I'm back from a specialist maker of pool equipment that sells through dealers. They want a cordless tracked pool cleaner for private pools. Owners are tired of floating cables, and dealers want a machine they can repair themselves. The volume is 5,000 a year.

What it has to do:
- Scrub and vacuum floors and walls, down to 4 m of water. The water is chlorinated, and the machine dries on deck in full sun.
- Carry the rating plate of their range: 21.6 V, 60 W, IP68, 4 hours' running on the floor.
- Recharge within 8 hours from their 29 V charger, which stays ashore.
- Travel at least 10 m a minute and filter at least 15 m³ of water an hour on the floor.
- Hold 1 kg of wet leaves and sand, and not drop it back when it stops.
- Stop by itself when it jams or leaves the water. The owner must also be able to stop it by hand.

Handling:
- No more than 560 mm wide, 510 mm long and 310 mm high, everything included, to fit the dealers' shelves and cartons.
- No more than 11 kg dry.
- It gets lifted out full of water, by hand or with a pool pole: allow 200 N. The pole's hook takes a bar up to 25 mm thick.
- The filter is emptied at the poolside without tools. Whatever holds it in must stand 2 N m from a wet hand.
- Dealers change worn running gear, brushes, motors and batteries with hand tools.

The maker assembles and tank-tests in house. Around it are the usual suppliers: machine shops, sheet-metal and welding shops, foundries, plastics and rubber moulders, extruders, gear makers, sewing and foam converters, board assemblers and printing bureaus.

**Design reasoning**

**What 60 W and four hours leave to spend**

The plate fixes the energy: 60 W for 4 h is 240 Wh. Six lithium cells in series give 6 × 3.6 = 21.6 V. With four strings of 3.2 Ah, 24 cells hold 24 × 3.6 × 3.2 = 276 Wh, and nine tenths of that runs 60 W for 4.1 h. Three strings would stop after 3.1 h.

I give the pumps 48 W and the tracks 11 W on a level floor. That leaves nothing for separate brush motors, so the tracks must turn the brushes.

The other load cases are 200 N on the handle, 39 kPa of water pressure at 4 m, and a jammed track, where the current limit allows 3.6 N m at the driven pulley.

**Fitting brushes, filter and packs into 560 × 510 × 310**

Two pairs of rollers lie 312 mm apart with the filter tray between them. The tray opens downward because the pump outlets take the top: a lid between the two grilles would be only 63 mm wide.

Each pack is a tube of twelve cells, about 56 mm deep. Placed ahead of and behind the wheels, the two would stretch the robot from 457 to about 569 mm, so they lie above the rollers. The drives sit mostly inside the hull for the same reason. Their housings reach 68 mm inboard of the side frames' outer faces; hung outboard, they would make the robot about 640 mm wide.

The handle leans back 30.5 degrees from the horizontal. Upright, the same arch would top out at 326 mm; leaning, it reaches 282.

**Water in at the floor, out at the top**

Water enters two side slots in the tray, passes a cloth bag and a screen, and leaves upward, which presses the robot onto the floor. The slots give about 3,150 mm² clear. Rubber duckbill valves in them close when the flow stops, so the dirt stays in.

One pump would be simpler, but the same duct area needs a 92 mm bore. Centred for even thrust, it would reach with its grille rim 56 mm behind the middle, and the control panel starts at 46. Two 65 mm ducts fit beside each other.

Each impeller has a 45 mm pitch and about 2,900 mm² of swept area. At 1,750 rpm two of them sweep 0.045 × 29.2 × 0.0029 × 2 × 3,600 = 27 m³/h. After slip and filter losses I expect about 20. A 4:1 spur pair lets a 9,600 rpm motor drive each one.

On a wall the pumps run in spurts at 2,400 rpm and about 27 m³/h. The jets alone then push with 7.5 kg/s × 1.2 m/s = 9 N. Foam under the top cover brings the flooded weight down to an estimated 4.5 N.

**One motor a side for track and brushes**

An upper pulley drives each track, and the two lower pulleys turn the rollers. Three dry stages of 12:45 and a wet train of 13:16:30 give 121.7:1.

- Speed: 7,000 / 121.7 = 57.5 rpm, and 210 mm of track per turn makes 12 m a minute.
- Torque: 18.6 mN m × 121.7 × 0.75 = 1.7 N m, or 51 N of pull at a 33.4 mm radius.

In a jam the output shaft carries 3.6 × 13/30 = 1.56 N m. The last dry mesh then sees 116 N on 6.9 mm of face at module 0.6, about 93 MPa, so those gears are hardened sintered steel. The wet pinion sees 120 N on 7 mm at module 2, about 34 MPa. Acetal, with a yield near 65 MPa, carries that and needs neither grease nor rust protection.

The outer bearing of a driven pulley takes about 360 N in a jam against a static rating of 450 N. It is a stainless 15 × 28 × 7. The road wheels carry only 25 N each and run on polymer bearings.

**Shells that live in chlorine and sun**

A chassis of 2 mm aluminium would weigh about twice as much as one of 2.5 mm plastic. On well over 2 kg of shell that takes the robot past 11 kg. The chassis and its covers are therefore ASA, which stands sunlight. The housings of pumps, drives and board are PC-ABS, those of the packs ABS, gearbox plates and motor mounts glass-filled nylon, and pulleys acetal. The control panel and the ABS grilles lie in the sun too and must change to ASA.

At 5,000 a year injection moulding suits nearly every plastic piece. It asks for even walls, about 0.7 degrees of draft and rounded roots. Where mould halves shut on each other, the edge leans 3.5 degrees.

Constant sections are cut to length: roller tubes from 56 × 2 pipe, battery tubes from an extruded profile. Shafts are turned from 316 stainless and ground where seals run. Track, sleeves and valves are moulded in TPU, silicone and EPDM. Float and pads are die cut, and the bag is sewn.

**Keeping 4 m of water out**

Six sealed units hold everything electrical but the cables: two drives, two packs, the control box and the pump pod. Face and bore O-rings are 2 mm cord in 1.55 mm grooves, a squeeze of 22 %. Each drive has a 2.5 mm ring in a 2 mm gap. Rotating shafts leave through lip seals under screwed covers.

Five 6 mm cables leave the box through glands. The four to drives and packs run under the screen between moulded fingers. These four end in keyed M12 plugs; the pod stays on its cable.

Bought parts include motors, cells, protection boards, bearings, seals, glands, plugs, buttons and stainless screws.

**Lifting and emptying**

The handle is a 12 mm stainless rod with M12 ends, in a 20 mm foam grip. The lifted robot hangs nearly in line with it. Taken as half a ring whose feet can spread, its feet see 0.182 × 200 × 80 = 2,900 N mm. On the M12 thread's core that is about 31 MPa. A 200 N pull across the handle is worse: it puts 100 × 91 = 9,100 N mm on each foot, about 97 MPa and roughly half of yield. An 8 mm rod with M8 ends would see about 340 MPa there, past yield. The thicker rod and its nuts cost 0.2 kg, most of which a third, smaller sheet of foam carries in the water. The cover's feet are 30 mm wide at the top, to seat 24 mm washers. Flaps in the side frames let the water run out.

A 64 mm knob draws two bolts back by 7 mm through a crank and links. It turns five degrees past dead centre, so a push on a bolt cannot open it. At 2 N m each stop peg takes 42 N, about 11 MPa at its root against some 40 for ASA. With one bolt stuck ten degrees from dead centre, though, the crank's arm is 4.4 mm, and 2,000 / 4.4 = 450 N breaks its 4 mm acetal pin. Before release the knob needs a coupling that slips first, at a torque still to be worked out. The model still lacks this coupling.

**Building it and taking it apart**

Drives, pump pod, packs and control box are closed and leak tested first. The top cover takes handle, box, float, screen and pod. End panels with their packs follow, then rollers, side frames with drives, pulleys, tracks, covers and outside wheels. Plugs go on through the tray opening, and the tray with its bag goes in last.

For service, a track comes off after the outside wheels, covers and pulley flanges. Rollers and drives need a side frame off as well, after its upper pulleys, which are pressed on and hide screws; so, I expect, do the packs. Screws hold the rest. Roller ends are glued, so a dealer changes the roller whole.

**Against the brief**

- Size: met, 504 × 457 × 283 mm with the brush fins.
- Mass: met, 9.75 kg.
- 21.6 V: met, with six cells in series. 60 W: not shown, as the 59 W on a level floor is an estimate, to be measured. In spurts up a wall the pumps alone draw 2 × 2.5 A × 21.6 V = 108 W; the maker must say whether the plate may leave that out.
- Four hours: open. With new cells, 4.1 h on the floor is too thin a margin on an estimated draw; ageing and wall work shorten it. The pumps may have to run slower.
- Recharge: met by calculation. 12.8 Ah at 2 A, with the taper, takes about 7 h.
- Speed: 12 m a minute at the motor's rated speed, which is given for 24 V. In proportion, 21.6 V gives 10.9, but under 19.9 V it misses 10 at rated load. Nearly empty packs are to be tested, and may call for a faster motor.
- Flow: about 20 m³/h expected, to be tested.
- Wall climbing: to be tested. To hold 4.5 N, the jets' 9 N needs a friction of 0.5, and more with a full bag; if it slips, foam must be added.
- IP68 at 4 m, holding 1 kg of debris, and ageing in sun and chlorine: to be tested. The control box's flat lid under 39 kPa is still to be calculated.
- Stop by hand: met once the robot is within reach, since a button opens the motor rail whatever the processor does. Whether hooking it up from the pool floor first will do is a question for the maker. Stopping by itself: the board senses current and water, and both stops are to be tested.
- Lift: met in the rod by calculation, both in line with the handle and across it. The rod, and the moulded cover with its screws, are to be tested at 200 N.
- Pole hook: met, 20 mm grip.
- Tool-free emptying: met. 2 N m on the catch: met by calculation at its stops; with a bolt jammed by sand, missed; the slipping coupling has to be added and tested.
- Service with hand tools: met for tracks and wheels, held by screws. Rollers and whole drives depend on the force that draws off a pulley, not yet worked out. Changing packs and pump motors is to be tested; a new motor needs its pinion bonded on.

Some weak spots stay open. At its rated pull the drive motor works at the top of what it can hold continuously, so its data sheet must confirm 0.8 A. There is no track tensioner, and TPU relaxes, so one may be needed; I estimate the slack run at only about 1 N in a jam. The drive's output shaft then comes close to yield at a pin hole, so it needs stronger steel or a lower current limit. A 58 mm strip in the middle gets no fins, and 16 mm of it no foam either, so passes must overlap. Some water also bypasses the filter through the fits of tray and covers.

design.py (build123d, millimetres) builds the pieces and their assembly, and ends with product, the parts list, where each made piece names the folder of its shop programs. Its other words: bodies: what moves as one, the first standing still; joins: how the copies of a body hold; joints: a tree, each at 0 in the pose drawn; stops: copies that meet at the end of a range; loops: pins that close a linkage; couples: gears, screws, belts and cables; cables: drawn only; order: each copy with the way it comes from, and how far; show: about six seconds of the product at work; stands: false if it is held, hung or bolted down; beside: lies by the product; limbs: a latch, tab or flap that bends as part of its piece; yearly: how many are made in a year; spec: the ratings, loads, sizes and flows of such a product; drives: what moves each axis; tools: tool points with their payload. Part 1 of 4:

FILE: design.py
"""The robot is laid out in its own frame: X across, Y forward, Z up from the pool floor.
A side of the running gear has x along the travel, y up, and z outward from the side frame's outer face.
The left side and the rear end are the right side and the front end, turned half round."""

from contextlib import contextmanager
from functools import cache, partial
from math import acos, atan2, cos, degrees, dist, exp, hypot, pi, radians, sin, sqrt, tan

from build123d import *


# Mouldings and their screws
WALL, DRAFT = 2.5, 0.7
ROOT = 1.2  # the radius in an inside corner between two walls
SHUT_OFF = 3.5  # the lean of an edge along which a mould's halves shut on each other
PILOT = {2.9: 2.3, 3.5: 2.8, 4.2: 3.3}  # cored holes for thread-forming screws
CLEAR = {2.9: 3.3, 3: 3.4, 3.5: 3.9, 4.2: 4.6}
PRESS = 0.095  # on the diameter, in a moulding; it only centres: shoulders, and on a road wheel the track, hold along the axis
CRUSH, CRUSH_ROOM = 0.06, 0.18  # where one moulding centres another: how far its ribs are crushed, and the room between them, on the radius
GLAND_HOLE, CABLE_D = 12.3, 6  # M12 x 1.5 glands, buttons and sockets
SEALING_WASHER, WASHER_SEAT = (12, 15, 1), (16.4, 0.8)  # squeezed in a recess under the flange of each
CORD, GROOVE_W, GROOVE_DEEP = 2, 2.6, 1.55  # face O-rings

# Running gear
FRAME_X, FRAME_RIM = 189, 10  # outer face of a side frame, and the depth of its rim
INNER_X = FRAME_X - FRAME_RIM
UPPER, LOWER = (186, 137), (156, 48)  # pulley centres
PULLEYS = [(-UPPER[0], UPPER[1]), UPPER, LOWER, (-LOWER[0], LOWER[1])]  # the first one drives
ROAD_PITCH, ROAD_HIGH, ROAD_R, ROAD_FLANGE_R = 77, 28, 20, 26
ROAD_WHEELS = [(k * ROAD_PITCH, ROAD_HIGH) for k in (-1, 0, 1)]
TRACK_PITCH, TRACK_W, TRACK_BAND, TRACK_TOOTH, TRACK_IN = 10, 22, 3, 2.5, 5
TREAD_RIBS, TREAD_RIB = 18, 0.2  # fine ribs on each lug, and their height
TRACK_TIGHT = 1.5  # moulded this far inside its wheels, 9.4 short in all; at 55 Shore D, with the frame's give, that is 73 N, and the slack run stays just taut at peak pull
PULLEY_TEETH, FLANGE_R = 21, 35
PULLEY_R = PULLEY_TEETH * TRACK_PITCH / (2 * pi)
GROOVE_IN, GROOVE_OUT = TRACK_IN - 0.5, TRACK_IN + TRACK_W + 0.5
TRACK_PATH = [*((*c, ROAD_R + TRACK_TOOTH + TRACK_BAND / 2) for c in ROAD_WHEELS[::2]), *((*PULLEYS[k], PULLEY_R) for k in (2, 1, 0, 3))]
FRAME_HULL = [(*PULLEYS[k], r) for k, r in ((3, 34), (2, 34), (1, 35), (0, 35))]
PULLEY_BEARING, WHEEL_BEARING = (15, 28, 7), (15, 24, 5)  # size 6902, stainless, and size 6802, polymer, in the road wheels
INNER_BEARING, OUTER_BEARING, ROAD_BEARING = -7, 15, 17.5  # where the bearings lie on z
SPOKES = (30, 90, 125, 180, 225, 270, 330)  # angles of the ribs round a lower pulley's boss; the third lies along the track's pull
CAP_BEVEL = (20, 1.1)  # from what radius, and by how much, a pulley cap thins: under that pull it clears the side cover's rim
AXLE_SQUARE, AXLE_HEAD, AXLE_KEY = 9, -16.2, 4
PEG_D, PEG_CIRCLE, HEXAGON = 5, 20, 20  # what keys cap and wheel to a pulley
WHEEL_R, WHEEL_W, WHEEL_SOCKET, WHEEL_LOWER, WHEEL_UPPER = 42.5, 19, 11, 36, 44
TYRE_RIBS, TYRE_STUDS = 26, [(11.5, 9, 17.7), (17.5, 14, 17.5), (23.5, 20, 17.3), (30, 26, 15.9)]  # studs: radius, count, height
END = UPPER[0] + WHEEL_R

# Rollers
ROLLER_R, TUBE_R, TUBE_WALL, RING_W, SLEEVE_L, ROLLER_IN = 48, 28, 2, 21, 120, 8
ROLLER_L = SLEEVE_L + 2 * RING_W
FIN_ROWS, FIN_PITCH, FIN_L, SPIGOT_D, STRETCH = 18, 30, 25, 15, 0.8
FIN_BEND = 1.5  # the fins reach this far below the tracks and the rings, and bend on the floor
BRACKET_SCREWS = (79, 92)

# Chassis
DECK, SHELF, PANEL_Y, LIP_Y, LIP_Z = 172, 99, 103, 93, 38  # end panel: its top, its floor over the rollers, its wall and lip
NOSE_MIDDLE, NOSE_R = 177, 16
PANEL_SCREWS = [(214.5, 140), (206, 106.5), (97, 50)]
PANEL_SPIGOT, PANEL_SEAT = (6.4, 1.5), -5.7  # round each of them a spigot locates the side frame; where their heads bear
TRAY_GAP = 0.3  # between the tray's end and the rib that closes the hull there
TOP_SCREWS = [(-60, 162.5), (60, 162.5)]
TOP_PAD = 1.2  # the top cover's lugs bear on pads of the frames, so that its tongues and its gate stay clear of the grooves' floors
TONGUE, LUG_X = FRAME_X - WALL - TOP_PAD - 0.1, 177.4
SIDE_SCREWS = [(-178, 89), (178, 89)]
PLATE_OUT, BAND_OUT, BAND_R, BAND_CROWN, SCOOP, SCOOP_HALF = 35, 43, 38, 3, 26, 118  # side cover
BAND_EDGE, DRAIN_SLOT = PLATE_OUT - 4, UPPER[1] - BAND_R - 0.25
HATCH_X, HATCH_HALF, HATCH_T, HATCH_SEAT = (89, 165), 33.8, 2, 37.6  # frame covers, over the gears
HATCH_SCREWS = [(x, y) for x in (95, 146) for y in (-24, 24)]
DRAIN_HALF, DRAIN_LOW, DRAIN_HIGH, FLAP_T = 67.5, 102.5, 147.5, 1.5  # drain windows in the side frames
DRAIN_SCREWS, FLAP_PEGS = [(-78, 122), (78, 122)], [(-40, 151), (40, 151)]

# Top cover. Arches across the dome: X at the crown, X at the feet, half length, height, fullness
DOME_ROWS = [(0, 0, 143, 250, 3.1), (40, 45, 147, 250, 3), (80, 90, 159, 249.5, 2.8), (108, 122, 168, 249, 2.5),
             (123, 139, 171, 248.5, 2.3), (132, 149, 174, 250.5, 2.2), (138, 156, 176, 256, 2.1), (143, 162, 177, 258.5, 2.1),
             (149, 168, 176, 256.5, 2.1), (153, 172, 173, 249, 2.1), (155, 174, 162, 237, 2.1), (157.5, 175, 143, 222, 2.1),
             (164, 175.5, 130, 210, 2.1), (171, 176, 119, 198, 2.1), (175, 176.5, 108, 187, 2.1), (176.5, 177, 92, 174, 2.1),
             (177.5, 177.5, 70, 162, 2.1)]
DOME_FOOT, COVER_Z, COVER_FLANGE = 156, 166.8, 9
PUMP_X, DUCT_R, DUCT_LOW, GRILLE_R, GRILLE_SEAT, GRILLE_SCREW = 74.5, 32.5, 218, 43, 247.3, 38
LAND_X, LAND_Y, LAND_WAIST, LAND_TOP = 119, 58, 27, 250.3  # the flat round the two grilles
BUMPER_X, BUMPER_HALF, BUMPER_SEAT, BUMPER_PEG = 145, 37.5, 255, 22
HANDLE_R, HANDLE_LEG, HANDLE_FOOT, HANDLE_LEAN, HANDLE_ROD, HANDLE_TAIL, HANDLE_PAD = 80, 11, (-137.5, 225.5), 30.5, 12, 18, 3
HANDLE_WASHER, HANDLE_NUT, HANDLE_THREAD, HANDLE_HOLE = (13, 24, 2.5), 6, 9.5, 13.5  # M12, in ISO 273 medium holes
SCREEN_LOW, SCREEN_HIGH, SCREEN_T, SCREEN_PITCH, SCREEN_HOLE = 194, 216, 2.4, 10, 7.5
SCREEN_SCREWS = [(s * x, y) for s in (1, -1) for x, y in ((144.5, -90.5), (124.5, -104), (124.5, 106), (48, 106))]
SCREEN_RIM, FENCE_Y = [(135, -114), (153, -98), (153, 96), (128, 119)], 64  # from that far out, ribs of the top cover stand round its corners
CLIPS_X, CLIPS_Y, CLIP_LOW = (95, (-45, -55, -65)), ((120, 130, 140), (-25, 15)), 186  # fingers under the screen that guide the cables
FLOAT_T, FLOAT_LAYERS = 8, 2  # buoyancy foam over the screen, under a smaller third sheet; flooded, the robot weighs about 4.5 N

# Control box: an oval about BOX_Y
BOX_Y, BOX_A, BOX_B, BOX_END = -85, 77, 38, 28
BOX_LOW, BOX_JOINT, PEDESTAL, BOX_TOP, BOX_LUG = 202, 228, 251.5, 256, 6.3  # heights
BOX_GLANDS = [(-58, -13.5), (-32.5, 5), (0, 5), (32.5, 5), (58, -13.5)]
BUTTONS, LAMPS, SOCKET, SENSOR_Z = [(-37, 14), (0, 21), (37, 14)], [(-14, -4), (0, -4), (14, -4)], (0, -19), 240
CAP_CORD, SENSOR_PAD = (46, -19), 1.2
BOARD_L, BOARD_W, BOARD_T, BOARD_Z, BOARD_CORNER = 120, 54, 1.6, 216, 11
BOARD_HOLES, WIRE_HOLE = [(x, y) for x in (-42, 42) for y in (-20, 20)], 7
CABLE_PLUGS = [(-52.5, -3.5), (-52.5, 7.5), (3, 14.6), (33, -3.5), (51, -4)]  # in the order of the glands
PLUG_PITCH = [3.96, 3.96, 3.96, 2.5, 2.5]  # JST VH and XH
BUTTON_PLUGS, CHARGE_PLUG, SENSOR_PLUG = [(-41.5, 12.4), (3, 23), (42, 12.4)], (-9, -22), (12, -22)
LID_COILS, COIL_R = [(-57, 3), (18.5, 15), (57, 3), (-22, -19), (22, -19)], 9  # 130 of lead from each fitting of the lid lies in a coil

# Pump pod
POD_HALF, POD_R, POD_FACE, POD_JOINT, POD_TOP, POD_LUG = 75, 36, 150, 164, 191, 4  # half the straight side, end radius, and heights
CUP_X, CUP_LOW, BRIDGE_LOW, POD_GLAND, POD_BLEND = 52, 88, 118, (0, 24), 2
POD_BOLTS = [(-116, 0), (116, 0), *((x, y) for x in (-75.5, -22.5, 22.5, 75.5) for y in (-41, 41))]
POD_SCREWS = [*((x, y) for x in (-106.5, 106.5) for y in (-30.5, 30.5)), (-49, 42.5), (49, 42.5)]
PUMP_MOTOR, PUMP_SHAFT, PUMP_MODULE, PUMP_PINION, PUMP_GEAR = (36, 57), (3.17, 1.1), 0.6, 15, 60
MOUNT_Z, MOUNT_T, MOUNT_SCREWS, PUMP_MOTOR_SCREWS = 163, 3, [(-2, -24), (-2, 24), (46, 0)], 25
PUMP_BEARING, PUMP_GEAR_Z, UPPER_BEARING_Z, TOWER_TOP = (6, 15, 5), 176.5, 197, 209  # size 696
IMPELLER_SEAT, IMPELLER_NUT, IMPELLER_PITCH, BLADES, BLADE_SPAN = 224, 231, 45, 3, 96
SHAFT_D, CROSS_PIN, SHORT_BUSH, SEAL, SEAL_CIRCLE = 6, (2, 10), 5.5, (6, 16, 5), 11.5
MOUNT_POST, PUMP_FLOAT = 7, 0.4  # the posts that locate a motor mount, and the end float of an impeller shaft

# Drive unit, about the middle of its boss
DRIVE, DRIVE_R, DRIVE_MOUTH, DRIVE_FACE, DRIVE_END = (-121, UPPER[1]), 27.5, -17, 24, -68.5
DRIVE_LUGS, DRIVE_EARS, DRIVE_FLAT, DRIVE_GLAND_Z = 33, [(-33.5, -11), (-33.5, 11)], 20.3, -48
BASE_Z, PLATE_Z, GEARBOX_T, GEAR_PIN, DRIVE_BEARING = -12, 10, 3, (2, 22), (6, 13, 5)
FINE, COARSE, SMALL, WHEEL, SHIFT, STUB = 0.5, 0.6, 12, 45, 0.5, 0.85  # modules and tooth counts in the dry
WET_MODULE, PINION_TEETH, IDLER_TEETH, GEAR_TEETH, WET_GEAR_Z, WET_GEAR_W = 2, 13, 16, 30, 30.8, 7  # and in the water
IDLER = (-UPPER[0] - DRIVE[0] + WET_MODULE * (GEAR_TEETH + IDLER_TEETH) / 2, 0)
OUTPUT = (IDLER[0] + WET_MODULE * (IDLER_TEETH + PINION_TEETH) / 2, 0)
STAGE_ANGLES, GEARBOX_POSTS, DRIVE_MOTOR_SCREWS = (140, 230, 328), [(10, -17.5), (11, 17.5), (-13, -15)], 17
IDLER_PIN, PINION_PIN, PINION_HUB, GEAR_BUSH = (5, 26), (3, 14), 27, (3.5, 3)
OUTPUT_LOW, OUTPUT_END, OUTPUT_GEAR_Z, MOTOR_PINION_Z, IDLER_PIN_Z = -8.5, 37, 2, -8.7, 15.4
IDLER_BOSS, IDLER_BORE = WET_GEAR_Z - 0.2, 4.97  # reamed
REGISTER = 16.6  # the boss of the gearbox plate's bearing, which is centred in a bore under the shaft seal
DRIVE_MOTOR, DRIVE_SHAFT, DRIVE_MOTOR_TURN = (28, 47), (2.3, 0.85), 15  # diameter and length; its shaft and flat; angle of its screws

# Batteries, about the middle between the two rows of cells along the tube's flat back; z runs along the tube
BATTERY_Y, BATTERY_Z, BATTERY_X, BATTERY_L = 124, 134.5, -96, 277
CELLS, CELL_D, CELL_L, CELLS_IN_ROW, LOBE_R = [(26, 0), (0, 13), (0, -13)], 18.4, 65, 4, 12  # 18650 cells
CHANNEL, CHANNEL_R = (9.75, 0), 5.2  # the way for the wires, between the three rows
TAB_T, TAB_W, TAB_REACH, STRAP_T = 0.5, 3, 11.7, 0.2  # a folded tab lies between each two cells of a row
CELL_PITCH = CELL_L + TAB_T
PACK_L = CELLS_IN_ROW * CELL_PITCH - TAB_T
PORTS = [(33, -13.6), (33, 13.6), (-10.8, 23.8), (-10.8, -23.8)]  # screw ports of the extrusion
CELL_START, HOLDER_L, CLAMP_W, CLAMP_DEEP, CLAMP_SCREWS = (BATTERY_L - PACK_L) / 2, 10, 12, 10, (80, 92)
HOLDER_GATE = CELLS[0][0] + LOBE_R - 0.8  # a flat on the cell holder's web keeps its gate clear of the tube
CAP_SPIGOT, CAP_GROOVE, CAP_BORE, TUBE_LEAD = 5.6, 1.6, 8.6, 0.6  # a cap's O-ring seals in the tube's bore, past a lead-in
CAP_END, CAP_FLAT, CAP_SOCKET = -22.6, 16.5, (4.5, -11.4)  # the cup on the gland cap, and the socket on its flat
PAD_T = 3  # a foam pad, squeezed by a third, covers the straps at each end and takes up the pack's length
PLUG_HIGH, PLUG_TAIL = 16, 20  # of the elbow plugs on the packs and the drives
CLAMPS_X = (BATTERY_X + CLAMP_W / 2 + 0.2, BATTERY_X + BATTERY_L - CLAMP_W / 2 - 0.2)

# Tray, latch and bag, about the middle of the tray's underside
TRAY_X, TRAY_Y, TRAY_H, TRAY_SEAT, TRAY_LEDGE, TRAY_WALL = 178.3, 91.3, 47, 14, 23.8, 2.6
SLOT_X, SLOT_L, SLOT_H, SLOT_Z, NOTCH_X = 85.5, 155, 15, 11.7, 28  # intake slots and finger notches
VALVE_FLANGE, VALVE_ROOT, VALVE_NECK, VALVE_SQUEEZE = 1, 5, 1.1, 0.15  # a duckbill's neck is pinched between the slot and a stiff frame
VALVE_WALL, VALVE_RIM, VALVE_RIM_T = 1.2, 2.1, 3.5  # that frame's spigot, and its black rim round the slot
LATCH_ROOF, KNOB_R, KNOB_TOP, CRANK, CRANK_OPEN, LATCH_TURN, LINK_L = 18, 32, 9.7, 20, -45, 50, 74  # a crank and two links drive the bolts
BOLT_GUIDE, BOLT_SLOT, BOLT_LOW, STOP_R, STOP_ANGLE = 140, (123, 153), 5.5, 24, 70
LATCH_RING, STEM_TOP = (8, 1.5), LATCH_ROOF + WALL + 1.2  # an O-ring, squeezed by a fifth, keeps the knob where it is set
BOLT_PIN = CRANK * cos(radians(CRANK_OPEN)) + sqrt(LINK_L**2 - (CRANK * sin(radians(CRANK_OPEN))) ** 2)
BOLT_TRAVEL = CRANK + LINK_L - BOLT_PIN
HEM_LOW, HEM_HIGH, CLOTH, HOOK_W, HOOK_OVER = 29, 46.2, 1, 12, 3.5  # a hook over each finger notch holds the bag's frame down
HEM_W = 4.5  # cloth and frame together
HEM_SEAM, HEM_FOLD, HEM_STITCH = 9.5, 3, 0.8  # the hem is turned round the frame as a sleeve, and stitched to the bag inside the frame's flange
HOOK_LOW = HEM_HIGH - 0.4  # it pinches the cloth
HEM_PINCH = 0.3  # the hem is stretched over its frame by this much all round
HEM_X, HEM_Y = TRAY_X - TRAY_WALL + 0.05, TRAY_Y - TRAY_WALL + 0.05  # the hem is a snug fit in the tray
# Folds of the slack bag, each a line of x, y, height, half width; and its seams
BAG_FOLDS = [[(-138, 38, 48, 31), (-90, 50, 58, 34), (-17, 50, 69, 37), (40, 54, 67, 34), (88, 54, 71, 31), (128, 42, 54, 28), (150, 8, 38, 19),
              (151, -20, 26, 15)],
             [(-144, 14, 44, 24), (-142, -20, 38, 21), (-116, -36, 22, 14)],
             [(-120, 12, 40, 22), (-92, 22, 46, 20)],
             [(-112, -22, 24, 13), (-84, -12, 36, 17), (-45, -14, 32, 20)],
             [(-58, -28, 20, 17), (-15, -20, 27, 20), (0, 6, 40, 24), (16, 38, 56, 22)],
             [(-158, -68, 8, 8), (-135, -54, 15, 11), (-40, -57, 13, 11), (30, -67, 6, 9)],
             [(-150, -78, 4, 6), (10, -76, 6, 8), (162, -78, 4, 6)],
             [(42, -60, 6, 10), (75, -44, 27, 17), (102, -27, 42, 17), (144, -24, 38, 14)],
             [(104, -70, 10, 8), (111, -51, 29, 14), (130, -45, 29, 15), (152, -46, 24, 14)],
             [(124, -74, 8, 8), (131, -64, 19, 11), (145, -66, 12, 10)]]
BAG_SEAMS = [[(x, y, 3, 4) for x, y in line] for line in (((-40, 24), (-5, 24), (40, 40), (85, 42), (120, 32), (144, 5)),
                                                          ((-118, 48), (-105, 12), (-103, -28)))]
BAG_STUDS, BAG_SAG = [(-6, 10), (74, 35)], 26
TRAY_AT = (-200, -108)


# Sketches and features that many pieces share

cut = partial(add, mode=Mode.SUBTRACT)
keep = partial(add, mode=Mode.INTERSECT)
FLIP = Rot(180, 0, 0)


def polar(radius, angle, centre=(0, 0)):
    return (centre[0] + radius * cos(radians(angle)), centre[1] + radius * sin(radians(angle)))


def upward(face):
    return face if face.normal_at().Z > 0 else -face


def plan(*corners):
    """A polygon; a third number rounds that corner."""
    anticlockwise = sum(a[0] * b[1] - a[1] * b[0] for a, b in zip(corners, corners[1:] + corners[:1])) > 0
    face = Face(Wire.make_polygon([c[:2] for c in corners[::1 if anticlockwise else -1]]))
    for x, y, *radius in corners:
        if radius and radius[0]:
            face = face.fillet_2d(radius[0], [face.vertices().sort_by_distance((x, y, 0))[0]])
    return upward(face)


def rect(x0, x1, y0, y1, radius=0):
    return plan((x0, y0, radius), (x1, y0, radius), (x1, y1, radius), (x0, y1, radius))


def disc(radius, centre=(0, 0)):
    return Face(Wire.make_circle(radius, Plane((*centre, 0))))


def hexagon(flats, radius=0):
    return plan(*((*polar(flats / sqrt(3), 60 * k), radius) for k in range(6)))


def tangents(circles):
    """For a band laid anticlockwise round circles (x, y, r): the angles at which it meets and leaves each."""
    leave = [degrees(atan2(b[1] - a[1], b[0] - a[0]) - acos((a[2] - b[2]) / dist(a[:2], b[:2]))) for a, b in zip(circles, circles[1:] + circles[:1])]
    return [(leave[k - 1], leave[k - 1] + (leave[k] - leave[k - 1]) % 360) for k in range(len(circles))]


def wrap(circles, grow=0):
    """The outline of that band."""
    arcs = [[polar(c[2] + grow, t, c) for t in (a, (a + b) / 2, b)] for c, (a, b) in zip(circles, tangents(circles))]
    return upward(Face(Wire([e for p, q in zip(arcs, arcs[1:] + arcs[:1]) for e in (Edge.make_three_point_arc(*p), Edge.make_line(p[2], q[0]))])))


def slot(a, b, radius):
    return wrap([(*a, radius), (*b, radius)])


def flatted(radius, flat):
    """A round with one flat, on +x."""
    return upward((disc(radius) & rect(-2 * radius, flat, -2 * radius, 2 * radius)).face())


def drafted(sketch, z0, z1, draft=DRAFT, edge=0):
    """The sketch at z0, drawn in by the draft on its way to z1; edge rounds the far end."""
    solid = extrude(sketch, abs(z1 - z0), dir=(0, 0, 1), taper=draft, mode=Mode.PRIVATE)
    if edge:
        solid = solid.fillet(edge, solid.faces().sort_by(Axis.Z)[-1].edges())
    return Pos(0, 0, z0) * (solid if z1 > z0 else solid.mirror(Plane.XY))


def flat(sketch, z0, z1):
    return drafted(sketch, min(z0, z1), max(z0, z1), 0)


def turned(*profile):
    """A profile of (radius, z, rounding) revolved about z."""
    return revolve(Plane.XZ * plan(*profile), Axis.Z, mode=Mode.PRIVATE)


def stud(d, z0, z1, draft=DRAFT):
    """A drafted round from its root at z0 to its tip at z1, where it is d across."""
    return turned((0, z0), (d / 2 + abs(z1 - z0) * tan(radians(draft)), z0), (d / 2, z1), (0, z1))


def rod(d, z0, z1):
    return flat(disc(d / 2), z0, z1)


def pilot(screw, mouth, end):
    """A cored hole for a thread-forming screw."""
    return drafted(disc(PILOT[screw] / 2 + 0.05), mouth, end, 0.6)


def spread(shape, places):
    return [Pos(*p) * shape for p in places]


def circled(shape, count, start=0):
    return [Rot(0, 0, start + 360 * k / count) * shape for k in range(count)]


def roots(part, z, way_=1):
    """The inside corners in which walls rise from a floor at z, or (-1) hang from a roof there."""
    floors = [f for f in part.faces().filter_by(Plane.XY) if abs(f.center().Z - z) < 1e-3 and f.normal_at().Z * way_ > 0]
    rims = ((f, e, (e % 0.37).cross(f.normal_at()).normalized()) for f in floors for e in f.edges())
    return ShapeList(e for f, e, across in rims if any(part.is_inside(e @ 0.37 + across * s + f.normal_at() * 0.2) for s in (0.15, -0.15)))


def coved(wall, z, radius=ROOT):
    """A wall, rib or boss that starts on a floor at z, with the round in its root."""
    size = wall.bounding_box()
    way_ = 1 if size.center().Z > z else -1
    joined = wall + flat(rect(size.min.X - 5, size.max.X + 5, size.min.Y - 5, size.max.Y + 5), z - way_, z)
    return joined.fillet(radius, roots(joined, z, way_)).split(Plane.XY.offset(z), Keep.TOP if way_ > 0 else Keep.BOTTOM)


def leaning(y, z, angle):
    """All that lies below y at the height z; its face leans toward +y as it rises."""
    return Pos(0, y, z) * Rot(-angle, 0, 0) * flat(rect(-300, 300, -300, 0), -100, 100)


def crush_ribs(d, count, root, tip):
    """In a socket for a spigot that is d across; their tips are a lead-in."""
    lead = tip + (0.8 if root > tip else -0.8)
    return circled(Pos(d / 2 - CRUSH + 0.5, 0) * turned((0, root), (0.5, root), (0.5, lead), (0.2, tip), (0, tip)), count)


def teeth(module, count, shift=0, addendum=1):
    """A 20 degree involute gear with a tooth on +x, and 0.16 modules of backlash in a pair."""
    pressure, pitch = radians(20), module * count / 2
    base, tip, root = pitch * cos(pressure), pitch + module * (addendum + shift), pitch - module * (addendum + 0.25 - shift)

    def half(r):
        roll = acos(min(base / r, 1))
        return degrees((pi / 2 - 0.08 + 2 * shift * tan(pressure)) / count + tan(pressure) - pressure - tan(roll) + roll)

    foot, edges = max(base, root), []
    flank = [foot, (foot + tip) / 2, tip]
    for k in range(count):
        mid = 360 * k / count
        up, down = [polar(r, mid - half(r)) for r in flank], [polar(r, mid + half(r)) for r in flank[::-1]]
        gap = [down[-1], polar(root, mid + half(foot)), polar(root, mid + 360 / count - half(foot)), polar(foot, mid + 360 / count - half(foot))]
        edges += [Edge.make_three_point_arc(*up), Edge.make_line(up[-1], down[0]), Edge.make_three_point_arc(*down)]
        edges += [Edge.make_line(a, b) for a, b in zip(gap, gap[1:]) if dist(a, b) > 1e-6]
    return upward(Face(Wire(edges)))


def stub_teeth(module, count):
    """Of the sintered gears: short, and shifted in the pinion's favour."""
    return teeth(module, count, SHIFT if count == SMALL else -SHIFT, STUB)


def meshed(turn, count, other, way):
    """The angle of a gear with `other` teeth that lies in direction `way` from a gear at angle `turn`."""
    return way + 180 + 180 / other - (turn - way) * count / other


def curve(points):
    return Edge.make_spline(points, parameters=[float(k) for k in range(len(points))])


def closed(points, *corners):
    """A section: a smooth curve, closed by straight lines through the corners."""
    back = [points[-1], *corners, points[0]]
    return Wire([curve(points), *(Edge.make_line(a, b) for a, b in zip(back, back[1:]))])


def inset(surface, u, v, depth):
    """The point that lies `depth` under a surface, along its normal."""
    normal = (surface(u + 1e-3, v) - surface(u - 1e-3, v)).cross(surface(u, v + 1e-3) - surface(u, v - 1e-3)).normalized()
    return surface(u, v) - normal * depth


def ease(t):
    t = min(max(t, 0), 1)
    return t * t * (3 - 2 * t)


SECOND = polar(COARSE * (SMALL + WHEEL) / 2, STAGE_ANGLES[0], OUTPUT)
FIRST = polar(FINE * (SMALL + WHEEL) / 2, STAGE_ANGLES[1], SECOND)
MOTOR = polar(FINE * (SMALL + WHEEL) / 2, STAGE_ANGLES[2], FIRST)
MOTOR_HOLES = [polar(DRIVE_MOTOR_SCREWS / 2, a, MOTOR) for a in (DRIVE_MOTOR_TURN + 90, DRIVE_MOTOR_TURN - 90)]
LUGS = [polar(DRIVE_LUGS, 45 + 90 * k) for k in range(4)]
SEAL_SCREWS = [polar(SEAL_CIRCLE, 60 + 120 * k) for k in range(3)]
PEGS = [polar(PEG_CIRCLE, 60 + 120 * k) for k in range(3)]
HATCH_POSTS = [(s * x, UPPER[1] + y) for s in (1, -1) for x, y in HATCH_SCREWS]
ACROSS = Location(Plane.YZ)  # x along the travel, y up, z across
AHEAD = Rot(-90, 0, 0)  # z forward


# Chassis

def drain_way():
    return drafted(plan((-DRAIN_HALF, DRAIN_LOW), (DRAIN_HALF, DRAIN_LOW), (DRAIN_HALF, DRAIN_HIGH, 4), (-DRAIN_HALF, DRAIN_HIGH, 4)), -WALL, 33.5, edge=ROOT)


def bulkhead():
    """The wall on a side frame that meets the end panels' lips, walls and shelves, and so parts the suction chamber from the pool."""
    low, wall, shelf, rim = LIP_Z + WALL / 2, PANEL_Y - WALL / 2, SHELF + WALL / 2, PANEL_SCREWS[1][0] + 1.2

    def side(t):
        half = [(wall + t, low - t, WALL + t), (wall + t, shelf - t, WALL - t), (rim, shelf + 1.3 - t)]
        return [*((-x, *rest) for x, *rest in half[::-1]), *half]

    return plan(*side(1), *side(-1)[::-1])


def spokes():
    """Ribs from each lower pulley's boss out to the rim and the bulkhead: they hold that corner against the track's pull."""
    bay = (wrap(FRAME_HULL, -1.6) & rect(PANEL_Y - WALL / 2, END, 0, SHELF + WALL / 2 + 0.4)).face()
    ribs = [(Pos(*LOWER) * Rot(0, 0, a) * rect(15.5, END, -0.9, 0.9) & bay).face() for a in SPOKES]
    return [upward(face) for rib in ribs for face in (rib, rib.mirror(Plane.YZ))]


def chute_mouth():
    """All that lies under the drain chute's leaning lower edge."""
    return leaning(DRAIN_LOW + 1, 0, SHUT_OFF)


def make_side_frame():
    _, outside, width = PULLEY_BEARING
    with BuildPart() as frame:
        add(drafted(wrap(FRAME_HULL), 0, -FRAME_RIM))
        cut(drafted(upward((wrap(FRAME_HULL, -WALL) - rect(-TRAY_Y - 4, TRAY_Y + 4, 0, TRAY_SEAT + 5)).face()), -FRAME_RIM, -WALL, edge=ROOT))
        cut(drafted(rect(-TRAY_Y - 1.2, TRAY_Y + 1.2, 0, TRAY_SEAT + 2.6), -FRAME_RIM, -WALL, edge=0.8))  # rebate for the tray; the latch bolt rests above it
        ribs = [rect(-125, 125, 77, 78.8), rect(-45, 45, COVER_Z - 2, COVER_Z - 0.2), rect(-0.9, 0.9, 32, 84),
                *(rect(x - 0.9, x + 0.9, 18, 84) for x in (-93, -50, 50, 93))]
        add([coved(drafted(r, -WALL, -7.5), -WALL, WALL / 4) for r in ribs])
        add([coved(drafted(r, -WALL, -FRAME_RIM), -WALL, WALL / 4) for r in spokes()])
        tray_end = TRAY_X - (LIP_Z - TRAY_SEAT) * tan(radians(DRAFT)) + TRAY_GAP - FRAME_X
        add([coved(drafted(bulkhead(), -WALL, -FRAME_RIM), -WALL), drafted(rect(0.3 - LIP_Y, LIP_Y - 0.3, LIP_Z + 0.5, LIP_Z + 2), 1 - FRAME_RIM, tray_end, edge=0.5)])
        # Drain chute, open downward
        half, top = DRAIN_HALF + WALL, DRAIN_HIGH + WALL
        add(coved(drafted(plan((-half, DRAIN_LOW - 2), (half, DRAIN_LOW - 2), (half, top, 6.5), (-half, top, 6.5)), 0, 36), 0) - chute_mouth())
        cut(drain_way())
        low, high, seat, lead, boss = INNER_BEARING, OUTER_BEARING, (outside - PRESS) / 2, 2, outside / 2 + WALL
        for places, end in ((PULLEYS[:2], low), (PULLEYS[2:], -FRAME_RIM)):  # the lower bosses are as deep as their spokes
            with Locations(*places):  # a pair of bearings for each pulley
                add(turned((0, end), (boss, end), (boss + 0.1, -WALL, ROOT), (boss + 2, -WALL), (boss + 2, 0), (boss + 0.2, 0, ROOT), (boss - 0.1, high + width),
                           (0, high + width)))
                cut(turned((0, -FRAME_RIM), (seat + 0.3, -FRAME_RIM), (seat + 0.25, low), (seat, low + lead), (seat, low + width), (seat - 1, low + width),
                           (seat - 1.2, high), (seat, high), (seat, high + width - lead), (seat + 0.25, high + width), (0, high + width)))
        with Locations(*ROAD_WHEELS):
            bore, tip = WHEEL_BEARING[0], ROAD_BEARING + WHEEL_BEARING[2] - 0.1
            add(coved(turned((0, 0), (8.9, 0), (8.65, ROAD_BEARING), (bore / 2, ROAD_BEARING), (bore / 2, tip - 0.4), (bore / 2 - 0.4, tip), (0, tip)), 0))
            cut(turned((0, -WALL), (6.3, -WALL), (6, 14), (5.3, 15), (5.2, tip - WALL), (3.5, tip - WALL), (3.4, 9), (0, 9)))
            cut(pilot(3.5, tip, 11))
        for places, height in ((HATCH_POSTS, HATCH_SEAT), (SIDE_SCREWS, PLATE_OUT - 6.5)):
            with Locations(*places):
                add(coved(stud(7, 0, height), 0))
                cut([pilot(3.5, height, height - 12), stud(3.4, -WALL, height - 14)])
        with Locations(*[(s * x, y) for s in (1, -1) for x, y in PANEL_SCREWS]):
            add(stud(11, -WALL, -FRAME_RIM))
            cut([stud(7.4, 0, PANEL_SEAT), rod(CLEAR[3.5], -FRAME_RIM, PANEL_SEAT), stud(PANEL_SPIGOT[0] + 0.25, -FRAME_RIM, PANEL_SPIGOT[1] - FRAME_RIM, 5)])
        add([*spread(coved(stud(7, 0, 8.5), 0), DRAIN_SCREWS), *spread(Pos(*DRIVE) * stud(7, -WALL, -FRAME_RIM), DRIVE_EARS),
             *spread(Rot(0, 0, -90) * drafted(flatted(5.2, 4.2), -WALL, -WALL - TOP_PAD, 10), TOP_SCREWS)])  # their flats clear the drain holder
        cut([*spread(pilot(3.5, -WALL, 8.5), DRAIN_SCREWS), *spread(Pos(*DRIVE) * pilot(3.5, -FRAME_RIM, 0), DRIVE_EARS),
             *spread(rod(CLEAR[3.5], -WALL - TOP_PAD, 0) + stud(7.2, 0, -TOP_PAD), TOP_SCREWS), Pos(*DRIVE) * rod(2 * DRIVE_R + 0.4, -WALL, 0)])
    return frame.part


def dome_line(gap):
    """In plan, all that lies behind the front of the dome, and `gap` more."""
    half = [(x, length + gap) for _, x, length, _, _ in DOME_ROWS[:4] + DOME_ROWS[7:8]] + [(200, DOME_ROWS[7][2] + gap)]
    points = [(-x, y) for x, y in half[:0:-1]] + half
    return upward(Face(Wire([Edge.make_spline([Vector(p) for p in points]),
                             *Wire.make_polygon([points[-1], (200, 0), (-200, 0), points[0]], close=False).edges()])))


def nose(wall, reach=INNER_X):
    """The end panel's bow: full at the side frames, drawn in over the middle."""
    slope, lean, sections = 90 - abs(tangents(FRAME_HULL)[1][1] % 360 - 360), tan(radians(DRAFT)), []
    for k in range(-6, 7):
        x = reach * k / 6
        share = sin(pi / 2 * k / 6) ** 2
        radius, tip = NOSE_R + (FRAME_HULL[2][2] - NOSE_R) * share, NOSE_MIDDLE + (UPPER[0] + FRAME_HULL[2][2] - NOSE_MIDDLE) * share
        centre, back = (tip - radius, DECK - radius), PANEL_Y - WALL - 2 * bool(wall)
        arc = [polar(radius - wall, a, centre) for a in (90 - DRAFT, slope / 2, slope - 90)]
        low = SHELF + wall + 1.3
        heel = (arc[2][0] - (arc[2][1] - low) / tan(radians(slope)), low)
        lines = [arc[2], heel, (back, low - 1.3), (back, arc[0][1] + (arc[0][0] - back) * lean), arc[0]]
        sections.append(Plane.YZ.offset(x) * Wire([Edge.make_three_point_arc(*arc), *Wire.make_polygon(lines, close=False).edges()]))
    return Solid.make_loft(sections)


def panel_opening():
    return flat(dome_line(1.2), SHELF + 20, DECK + 30)


def panel_pilots(side):
    return [ACROSS * Pos(y, z) * pilot(3.5, side * (INNER_X + PANEL_SPIGOT[1]), side * (INNER_X - 13)) for y, z in PANEL_SCREWS]


def make_end_panel():
    def pad(y, z, side):  # a screw boss that runs out into the wall ahead of it
        return ACROSS * flat(wrap([(y, z, 3.8), (y + 20, z, 4.1)]), side * (INNER_X - 16), side * (INNER_X + 2))

    def jaw(x, dome):  # a rib under the deck, slotted for the top cover's flange: the panel stays on the cover until the frames come
        root = dome + 45
        return [AHEAD * drafted(rect(x - 1.2, x + 1.2, -top, 7 - COVER_Z), root, dome + tip)
                for top, tip in ((COVER_Z + 0.35, 3), (DECK, COVER_FLANGE + 1.5))]

    back, (spigot, proud) = PANEL_Y - WALL, PANEL_SPIGOT
    jaws = [rib for _, x, dome, _, _ in DOME_ROWS[1:4:2] for s in (1, -1) for rib in jaw(s * x, dome)]
    with BuildPart() as panel:
        add(nose(0))
        cut(nose(WALL, INNER_X + 0.5).cut(*(pad(y, z, s) for y, z in PANEL_SCREWS[:2] for s in (1, -1))).cut(*jaws))
        cut(panel_opening())
        with BuildSketch(Plane.YZ):  # wall behind the rollers, and the lip that the tray seats on
            Polygon((back, SHELF + 1), (back, LIP_Z + WALL), (LIP_Y, LIP_Z + WALL - 0.2), (LIP_Y, LIP_Z + 0.2), (back, LIP_Z), (PANEL_Y, LIP_Z),
                    (PANEL_Y, SHELF + 1), align=None)
        extrude(amount=INNER_X, both=True)
        fillet([panel.edges().sort_by_distance((0, *corner))[0] for corner in ((PANEL_Y, SHELF), (back, LIP_Z + WALL))], ROOT)
        add([pad(*PANEL_SCREWS[2], s) & flat(rect(-INNER_X, INNER_X, 0, back), 0, DECK) for s in (1, -1)])
        add([ACROSS * Pos(y, z) * drafted(disc(spigot / 2), s * INNER_X, s * (INNER_X + proud), 5, 0.4) for y, z in PANEL_SCREWS for s in (1, -1)])
        clamps = [(x, -z) for x in CLAMPS_X for z in CLAMP_SCREWS]
        add([AHEAD * b for b in spread(stud(7, PANEL_Y, PANEL_Y + 8), clamps)])
        cut([*panel_pilots(1), *panel_pilots(-1), *(AHEAD * h for h in spread(pilot(3.5, back, PANEL_Y + 8), clamps)),
             *(AHEAD * Pos(0, -z) * rod(CLEAR[3.5], back, PANEL_Y) for z in BRACKET_SCREWS)])
    return panel.part


def cover_plate(depth):
    """The side cover's lower part, filled in behind: flat at the wheels, scooped under the drain."""
    def face(x, y):
        return Vector(x, y, PLATE_OUT - SCOOP * ease(1 - abs(x) / SCOOP_HALF) * ease((y - 48) / 66))

    def section(x):
        points = [Vector(x, *tuple(inset(face, x, y, depth))[1:]) for y in range(-12, 141, 8)]
        return closed(points, Vector(x, points[-1].Y, -40), Vector(x, points[0].Y, -40))

    return Solid.make_loft([section(x) for x in range(-260, 261, 20)])


def cover_band(depth, low):
    """The side cover's raised band between the upper wheels, crowned in the middle."""
    half, top = BAND_R - depth, BAND_OUT - depth

    def section(x):
        corner, crown = 3.8 - depth, BAND_CROWN * ease(1 - abs(x) / HATCH_X[0])
        edge = half - corner
        face = [Vector(x, UPPER[1] + edge * k / 4, top + crown * (1 - (k / 4) ** 2) ** 1.5) for k in range(-4, 5)]
        edges = [Edge.make_spline(face, [Vector(0, 1, 0)] * 2)]
        feet = []
        for s, end in ((1, face[-1]), (-1, face[0])):
            arc = [Vector(x, UPPER[1] + s * (edge + corner * cos(radians(a))), top - corner * (1 - sin(radians(a)))) for a in (45, 2)]
            feet.append(arc[1] + Vector(0, s * tan(radians(2)), -1) * (arc[1].Z - low))
            edges += [Edge.make_three_point_arc(end, *arc), Edge.make_line(arc[1], feet[-1])]
        return Wire([*edges, Edge.make_line(*feet)])

    ends = drafted(slot(PULLEYS[0], UPPER, half + 1), low - 1, BAND_OUT + 6, 2).solid()
    middle = flat(rect(-UPPER[0] - 12, UPPER[0] + 12, 80, 200), low - 1, BAND_OUT + 6)
    return Solid.make_loft([section(x) for x in range(-240, 241, 20)]) & (ends + middle)


def cover_hood(depth):
    """The mudguard that reaches over the track to the dome."""
    top = 192.5 - depth
    outline = plan((-196 + 2 * depth, 150), (196 - 2 * depth, 150), (128 - depth / 4, top, 50), (-128 + depth / 4, top, 50))
    return drafted(outline, -17 - depth, PLATE_OUT - depth, 7, 5 - depth)


def hood_reach():
    """Seen from above, how far the mudguard reaches in."""
    half = [(108, -12.2), (136, 20, 30), (170, BAND_EDGE), (170, 60)]
    reach = Rot(90, 0, 0) * flat(plan(*half, *((-x, *rest) for x, *rest in half[::-1])), -260, -UPPER[1])
    return reach - leaning(UPPER[1] + BAND_R + 1, BAND_EDGE, -SHUT_OFF)


def drain_slot():
    """Between the scoop and the band; the scoop's edge leans."""
    return flat(rect(-SCOOP_HALF, SCOOP_HALF, DRAIN_SLOT - 5, DRAIN_SLOT + 2.5), -20, BAND_EDGE) - leaning(DRAIN_SLOT, BAND_EDGE, SHUT_OFF)


def make_side_cover():
    lap = UPPER[1] - BAND_R + 1.2
    with BuildPart() as cover:
        add(cover_plate(0))
        cut(Pos(0, 0, -0.01) * cover_plate(WALL))
        add(flat((wrap(FRAME_HULL) - wrap(FRAME_HULL, -3.8) - rect(-250, 250, lap - 3, 200)).face(), BAND_EDGE, PLATE_OUT - 1))  # inturned rim
        keep([drafted(wrap(FRAME_HULL, -1), 0, PLATE_OUT + 0.2, edge=WALL) & flat(rect(-250, 250, 0, lap), 0, PLATE_OUT + 1)])
        cut(drain_slot())
        add(cover_band(0, BAND_EDGE) - cover_band(WALL, BAND_EDGE - 1))
        add((cover_hood(0) - cover_hood(WALL)) & (hood_reach() + flat(rect(-170, 170, UPPER[1] + BAND_R - 1.2, 220), BAND_EDGE + 0.5, 60)))
        with Locations(*ROAD_WHEELS):  # cups that clamp the road wheels' bearings
            low = ROAD_BEARING + WHEEL_BEARING[2]
            add(stud(17.2, PLATE_OUT - 1, low))
            cut([stud(12, PLATE_OUT + 1, low + WALL), rod(CLEAR[3.5], low, PLATE_OUT)])
        with Locations(*SIDE_SCREWS):
            add(stud(12, PLATE_OUT - 1, PLATE_OUT - 6.5))
            cut([stud(7.6, PLATE_OUT + 1, PLATE_OUT - 4), rod(CLEAR[3.5], 20, PLATE_OUT)])
        for s in (1, -1):  # a seat and a window for each frame cover
            place = Pos(0, UPPER[1]) * Rot(0, 0, 90 - 90 * s)
            add(place * flat(hatch(2.3), BAND_OUT - HATCH_T - 2.3, BAND_OUT - 1))
            gate = rect(HATCH_X[1] - 2, HATCH_X[1] + 1, -5, 5, 0.7)  # room for the vestige of its gate, behind the outside wheel
            cut([place * flat((hatch(0.25) + gate).face(), BAND_OUT - HATCH_T, BAND_OUT + 2),
                 place * flat(rect(HATCH_X[0] + 4, HATCH_X[1] - 8, -HATCH_HALF + 8, HATCH_HALF - 8, 4), 36, BAND_OUT)])
        cut([*spread(rod(11.6, 36, BAND_OUT), HATCH_POSTS), *spread(rod(26, 31, BAND_OUT + 1), PULLEYS)])
    return cover.part


def hatch(grow):
    return rect(HATCH_X[0] - grow, HATCH_X[1] + grow, -HATCH_HALF - grow, HATCH_HALF + grow, 2 + grow)


def make_frame_cover():
    """One shape for both ends: it is symmetric about the line of the gears."""
    under, idler = BAND_OUT - HATCH_T, (-DRIVE[0] - IDLER[0], 0)
    with BuildPart() as cover:
        add(flat(hatch(0), under, BAND_OUT))
        add([*spread(stud(10.8, under, HATCH_SEAT), HATCH_SCREWS), Pos(*idler) * stud(10, under, WET_GEAR_Z + WET_GEAR_W + 0.3)])
        cut([*spread(stud(7.2, BAND_OUT, HATCH_SEAT + 2.2), HATCH_SCREWS), *spread(rod(CLEAR[3.5], HATCH_SEAT, under), HATCH_SCREWS)])
        cut(Pos(*idler) * rod(IDLER_PIN[0] + 0.1, 36, under + 0.6))  # socket for the idler's pin
    return cover.part


def make_drain_holder():
    face, (x0, x1, y0, y1) = -WALL - FLAP_T, (-87, 87, 95, 158)
    with BuildPart() as holder:
        add([drafted(rect(x0, x1, y0, y1), face - 2, -WALL), drafted(rect(x0, x1, y0, y1), face - 2, face - 4)])
        cut([flat(rect(-72, 72, y0 + 2, y1 - 1.5), face, -WALL), flat(rect(x0 + 2, x1 - 2, y0 + 2, y1 - 2), face - 4, face - 2)])
        add([flat(r, face - 4, face - 2) for r in (*(rect(x - 0.9, x + 0.9, y0 + 1, y1 - 1) for x in (-63, -38, -13, 13, 38, 63)),
                                                   *(rect(-63, 63, y - 0.9, y + 0.9) for y in (118, 132)))])
        with BuildSketch(Plane.XY.offset(face)):
            with Locations((0, 125)), GridLocations(12.6, 14, 10, 3):
                Rectangle(9.4, 11)
        extrude(amount=-2, mode=Mode.SUBTRACT)
        add(spread(rod(3, face, -WALL), FLAP_PEGS))
        cut(spread(rod(CLEAR[3.5], face - 2, -WALL), DRAIN_SCREWS))
    return holder.part


def make_drain_flap():
    with BuildPart() as flap:
        with BuildSketch():
            add(rect(2 - DRAIN_HALF, DRAIN_HALF - 2, DRAIN_LOW + 1.5, 156, 2))
            with Locations(*FLAP_PEGS):
                Circle(1.55, mode=Mode.SUBTRACT)
        extrude(amount=FLAP_T)
    return flap.part

# Running gear

def track_stations():
    """Lengths along the track's pitch line: where it meets and leaves each wheel, and all round."""
    stations, run = [], 0
    for k, (c, (a, b)) in enumerate(zip(TRACK_PATH, tangents(TRACK_PATH))):
        stations.append((run, run + radians(b - a) * c[2]))
        ahead = TRACK_PATH[(k + 1) % len(TRACK_PATH)]
        run = stations[-1][1] + dist(polar(c[2], b, c), polar(ahead[2], b, ahead))
    return stations, run


TRACK_STATIONS, TRACK_L = track_stations()
TRACK_TEETH = round(TRACK_L / TRACK_PITCH)
TRACK_STEP = TRACK_L / TRACK_TEETH


def track_point(run, out):
    run %= TRACK_L
    k = max(k for k, (meet, _) in enumerate(TRACK_STATIONS) if meet <= run)
    c, (meet, leave) = TRACK_PATH[k], TRACK_STATIONS[k]
    angle = tangents(TRACK_PATH)[k][0] + degrees((min(run, leave) - meet) / c[2])
    return polar(max(run - leave, 0), angle + 90, polar(c[2] + out, angle, c))


def pulley_turn(centre):
    """The angle at which a pulley's grooves take the track's teeth."""
    k = [c[:2] for c in TRACK_PATH].index(centre)
    return tangents(TRACK_PATH)[k][0] + degrees(-TRACK_STATIONS[k][0] % TRACK_STEP / PULLEY_R)


def track_side(side):
    """The tread (1) or the driving teeth (-1)."""
    band, tip = side * TRACK_BAND / 2, side * (TRACK_BAND / 2 + TRACK_TOOTH)
    root, land, phase = (3.7, 3, 0.5) if side > 0 else (2.5, 1.7, 0)
    return plan(*(track_point((k + phase) * TRACK_STEP + run, out - TRACK_TIGHT) for k in range(TRACK_TEETH)
                  for run, out in ((-root, band), (-land, tip), (land, tip), (root, band))))


def lug_face(k):
    """On a lug's tip: x across the track, y outward, z along it."""
    a, b = (Vector(track_point((k + 0.5) * TRACK_STEP + run, TRACK_BAND / 2 + TRACK_TOOTH - TRACK_TIGHT)) for run in (-3, 3))
    return Plane((a + b) / 2, x_dir=(0, 0, 1), z_dir=b - a)


def make_track():
    half = TRACK_W / TREAD_RIBS / 2
    comb = flat(plan((0, 1), *((k * half, 0.02 if k % 2 == 0 else -TREAD_RIB) for k in range(2 * TREAD_RIBS + 1)), (TRACK_W, 1)), -3.5, 3.5)
    with BuildPart() as track:
        extrude(track_side(1), TRACK_W)
        extrude(track_side(-1), TRACK_W, mode=Mode.SUBTRACT)
        cut([lug_face(k) * comb for k in range(TRACK_TEETH)])
    return track.part


def square(flats):
    return rect(-flats / 2, flats / 2, -flats / 2, flats / 2, 2)


def make_pulley():
    tip, root, web = PULLEY_R - TRACK_BAND / 2, PULLEY_R - TRACK_BAND / 2 - TRACK_TOOTH - 0.2, GROOVE_OUT - WALL
    bore, shoulder = PULLEY_BEARING[0] + PRESS / 2, OUTER_BEARING + PULLEY_BEARING[2] + 0.3  # end float: the wheel's screw does not load the bearings
    with BuildPart() as pulley:
        add(rod(2 * FLANGE_R, GROOVE_IN - WALL, GROOVE_IN))
        add(drafted(plan(*(polar(r, 360 * k / PULLEY_TEETH + a) for k in range(PULLEY_TEETH) for r, a in ((tip, -5), (root, -3.6), (root, 3.6), (tip, 5)))),
                    GROOVE_IN, GROOVE_OUT))
        cut(stud(2 * root - 3.8, GROOVE_IN - WALL, web))
        add(turned((0, OUTER_BEARING), (bore / 2 - 0.4, OUTER_BEARING), (bore / 2, OUTER_BEARING + 0.4), (bore / 2, shoulder), (8.5, shoulder),
                   (8.6, web), (0, web)))
        add(circled(drafted(rect(8, root - 1, -0.8, 0.8), web, shoulder + 0.5), 6, 30))
        cut([drafted(square(AXLE_SQUARE + 0.2), OUTER_BEARING, GROOVE_OUT), *spread(rod(PEG_D + 0.15, web, GROOVE_OUT), PEGS)])
    return pulley.part


def make_axle():
    """Its head bears on the inner bearing and keys into a roller."""
    bore, seat, width = PULLEY_BEARING[0] + PRESS / 2, INNER_BEARING, PULLEY_BEARING[2]
    with BuildPart() as axle:
        add(turned((0, -29), (SPIGOT_D / 2 - 0.8, -29), (SPIGOT_D / 2 - 0.15, -28), (SPIGOT_D / 2, AXLE_HEAD), (8.75, AXLE_HEAD), (8.85, seat),
                   (bore / 2, seat), (bore / 2, seat + width), (7.2, seat + width + 0.6), (6.95, OUTER_BEARING), (0, OUTER_BEARING)))
        add(drafted(square(AXLE_SQUARE), OUTER_BEARING, GROOVE_OUT - 0.5))
        add(drafted(rect(-10, 10, -AXLE_KEY / 2, AXLE_KEY / 2), seat - 0.8, -23, edge=1.2))
        cut([stud(9.6, -29, OUTER_BEARING - WALL), pilot(4.2, GROOVE_OUT, OUTER_BEARING - WALL)])
    return axle.part


def wheel_seat(back):
    """A pulley's outer flange, its pegs, and the hollow hexagon that carries the outside wheel."""
    top = back + WHEEL_SOCKET
    post = drafted(hexagon(HEXAGON + 2 * (back - GROOVE_OUT - WALL) * tan(radians(DRAFT))), GROOVE_OUT + WALL, top)
    add([rod(2 * FLANGE_R, GROOVE_OUT, GROOVE_OUT + WALL), coved(post, GROOVE_OUT + WALL), *spread(rod(PEG_D, GROOVE_OUT - WALL, GROOVE_OUT), PEGS)])
    cut([drafted(hexagon(HEXAGON - 4.4, 2), GROOVE_OUT, top - WALL, edge=ROOT), rod(CLEAR[4.2], top - WALL, top)])


def make_pulley_cap():
    face, (start, drop) = GROOVE_OUT + WALL, CAP_BEVEL
    with BuildPart() as cap:
        wheel_seat(WHEEL_LOWER)
        cut(turned((start, face), (FLANGE_R, face - drop), (FLANGE_R, face)))
    return cap.part


def make_pulley_gear():
    low, high = GROOVE_OUT + WALL, WET_GEAR_Z + WET_GEAR_W
    with BuildPart() as gear:
        add(flat(teeth(WET_MODULE, GEAR_TEETH), low, high))
        cut(drafted(disc(WET_MODULE * (GEAR_TEETH - 5) / 2 + 0.1), high, low, edge=ROOT))
        add(circled(drafted(rect(9, 26, -0.8, 0.8), low, high - 2), 6))
        wheel_seat(WHEEL_UPPER)
    return gear.part


HUB_SKIN = [(37.6, 0), (37.4, 5), (36.2, 8.4), (32.3, 12), (25.4, 14.3), (6.5, 14.8)]
TYRE_SKIN = [(40.4, 0), (41, 4), (39.6, 9.4), (34.2, 14.4), (26, 17.2), (6.5, 17.8)]


def make_wheel_hub():
    seat = WHEEL_SOCKET + WALL
    with BuildPart() as hub:
        add(turned((0, 0), *HUB_SKIN, (6.5, TYRE_SKIN[-1][1]), (0, TYRE_SKIN[-1][1])))
        room = turned((0, 0), (35.4, 0), (35.2, 4.6), (34.3, 7.2), (31.2, 10), (25, 12.1), (0, 12.6))
        cut(room.cut(drafted(hexagon(HEXAGON + 5), 15, 0), *circled(drafted(rect(11, 37, -0.8, 0.8), 15, 3), 6)))
        cut([drafted(hexagon(HEXAGON + 0.25), 0, WHEEL_SOCKET), rod(CLEAR[4.2], WHEEL_SOCKET, seat), stud(9, WHEEL_W, seat)])
    return hub.part


def make_tyre():
    knob = WHEEL_R - TYRE_SKIN[1][0]
    with BuildPart() as tyre:
        add(turned(*TYRE_SKIN, *HUB_SKIN[::-1]))
        add([turned((40, 2.9), (WHEEL_R - 0.4, 3.4), (WHEEL_R - 0.4, 4.6), (40, 5.4)),
             turned((36, 11), (38.2, 10.2), (38.1, 12.6), (36.4, 13.4), (35.6, 12.6))])
        rib = Plane.XZ * plan((39, 0.3), (40.4 + knob, 0.3), (WHEEL_R, 4), (39.5 + knob, 10), (35.2, 15.4), (32.6, 16.4), (32.4, 14), (38, 8.6))
        add(circled(extrude(rib, 1.1, both=True, mode=Mode.PRIVATE), TYRE_RIBS))
        for radius, count, height in TYRE_STUDS:
            with PolarLocations(radius, count, 180 / count):
                add(stud(2.4, height - 1.2, min(height + 1.6, WHEEL_W), 12))
    return tyre.part


def make_road_wheel():
    low, high, seat, outside = GROOVE_IN - WALL, GROOVE_OUT + WALL, ROAD_BEARING, (WHEEL_BEARING[1] - PRESS) / 2
    with BuildPart() as wheel:
        with BuildSketch(Plane.XZ):  # the rounds in the groove end beside the track
            add(plan((17.6, low), (ROAD_FLANGE_R, low), (ROAD_FLANGE_R, GROOVE_IN - 0.6), (ROAD_R, GROOVE_IN - 0.2, 0.8), (ROAD_R, GROOVE_OUT + 0.2, 0.8),
                     (ROAD_FLANGE_R, GROOVE_OUT + 0.6), (ROAD_FLANGE_R, high), (17.6, high), (17.4, seat, ROOT), (14.4, seat, ROOT), (14.3, seat + 5.5),
                     (outside + 0.5, seat + 5.5), (outside, seat + 5), (outside, seat), (10.6, seat), (10.6, seat - WALL), (17.4, seat - WALL, ROOT)))
        revolve(axis=Axis.Z)
    return wheel.part


# Rollers

def make_roller_tube():
    with BuildPart() as tube:  # 56 x 2 pipe
        with BuildSketch():
            Circle(TUBE_R)
            Circle(TUBE_R - TUBE_WALL, mode=Mode.SUBTRACT)
        extrude(amount=ROLLER_L)
    return tube.part


def make_roller_end():
    """Outboard its keyways take the axle; inboard its bore runs on the centre bracket."""
    fit, deep = TUBE_R - TUBE_WALL - 0.04, 14
    with BuildPart() as end:
        add(turned((fit - 2.4, -WALL), (35, -WALL), (35, 0), (fit, 0), (fit - 0.13, deep - 1), (fit - 0.8, deep), (fit - 2.2, deep)))
        add([stud(SPIGOT_D + 5, -WALL, deep), drafted(rect(-13, 13, -4.2, 4.2), -WALL, 6.6)])
        add(circled(drafted(rect(9, fit - 1, -1.1, 1.1), -WALL, deep - 2), 4, 45))
        cut([turned((0, -WALL), (SPIGOT_D / 2 + 0.6, -WALL), (SPIGOT_D / 2 + 0.15, -WALL + 0.5), (SPIGOT_D / 2 - 0.02, deep), (0, deep)),
             drafted(rect(-11, 11, -AXLE_KEY / 2 - 0.1, AXLE_KEY / 2 + 0.1), -WALL, 4.6),
             drafted(rect(-11.8, 11.8, -AXLE_KEY / 2 - 0.9, AXLE_KEY / 2 + 0.9), -WALL, 1.6 - WALL, 30)])  # lead-in for the key
    return end.part


def make_sleeve():
    skin, tip = TUBE_R + WALL, LOWER[1] + FIN_BEND

    def fin(z, root, end, slant=0):
        faces = [Plane.YZ.offset(r) * Pos(0, z) * Rot(0, 0, slant) * rect(-t / 2, t / 2, -long / 2, long / 2)
                 for r, t, long in ((skin - 1, 2.1, root), (tip, 1.5, end))]
        return loft(faces, ruled=True, mode=Mode.PRIVATE)

    step, count, half = 360 / FIN_ROWS, SLEEVE_L // FIN_PITCH, FIN_L / 2 - 0.6
    row = [fin(FIN_PITCH * (k + 0.5), FIN_L + 0.6, FIN_L) for k in range(count)]
    staggered = [*(fin(FIN_PITCH * k, FIN_L + 0.6, FIN_L) for k in range(1, count)),
                 *(fin(z, half + 0.6, half) for z in (half / 2 + 0.6, SLEEVE_L - half / 2 - 0.6))]
    slanted = [[fin(FIN_PITCH * (k + 0.5) / 2, 4.5, 10, way * 45 * (-1) ** k) for k in range(2 * count)] for way in (1, -1)]
    with BuildPart() as sleeve:
        add(turned((TUBE_R - STRETCH, 0), (skin, 0), (skin, SLEEVE_L), (TUBE_R - STRETCH, SLEEVE_L)))
        with PolarLocations(0, FIN_ROWS // 2, step / 4):
            add([Rot(0, 0, k * step / 2) * f for k, fins in enumerate((row, slanted[0], staggered, slanted[1])) for f in fins])
    return sleeve.part


def make_foam_ring():
    with BuildPart() as ring:
        with BuildSketch():
            Circle(ROLLER_R)
            Circle(TUBE_R - STRETCH, mode=Mode.SUBTRACT)
        extrude(amount=RING_W)
    return ring.part


def make_centre_bracket():
    hub, top = ROLLER_IN - WALL - 0.8, SHELF - 0.2
    with BuildPart() as bracket:
        with BuildSketch():
            Polygon((PANEL_Y, 73), (112, 73), polar(9, 232, LOWER), polar(9, 28, LOWER), (141, top), (PANEL_Y, top), align=None)
            add(disc(11.5, LOWER))
        extrude(amount=1.5, both=True)
        for s in (1, -1):
            add(drafted(rect(PANEL_Y, PANEL_Y + 3, 73, top), 0, s * 11))
            add(Pos(*LOWER) * turned((0, 0), (9.4, 0), (9.3, s * hub), (SPIGOT_D / 2, s * hub), (SPIGOT_D / 2 - 0.15, s * 18), (SPIGOT_D / 2 - 0.8, s * 19),
                                     (0, s * 19)))
            cut(Pos(*LOWER) * stud(10.8, s * 19, 0))
        cut(flat(plan((PANEL_Y - 1, top + 1), (PANEL_Y - 1, top - 2), (PANEL_Y + 2, top + 1)), -11, 11))  # clears the round in the end panel's corner
        add([Pos(0, z) * Rot(0, 90, 0) * rod(7, PANEL_Y + 1, PANEL_Y + 14) for z in BRACKET_SCREWS])
        cut([Pos(0, z) * Rot(0, 90, 0) * pilot(3.5, PANEL_Y, PANEL_Y + 12) for z in BRACKET_SCREWS])
    return bracket.part
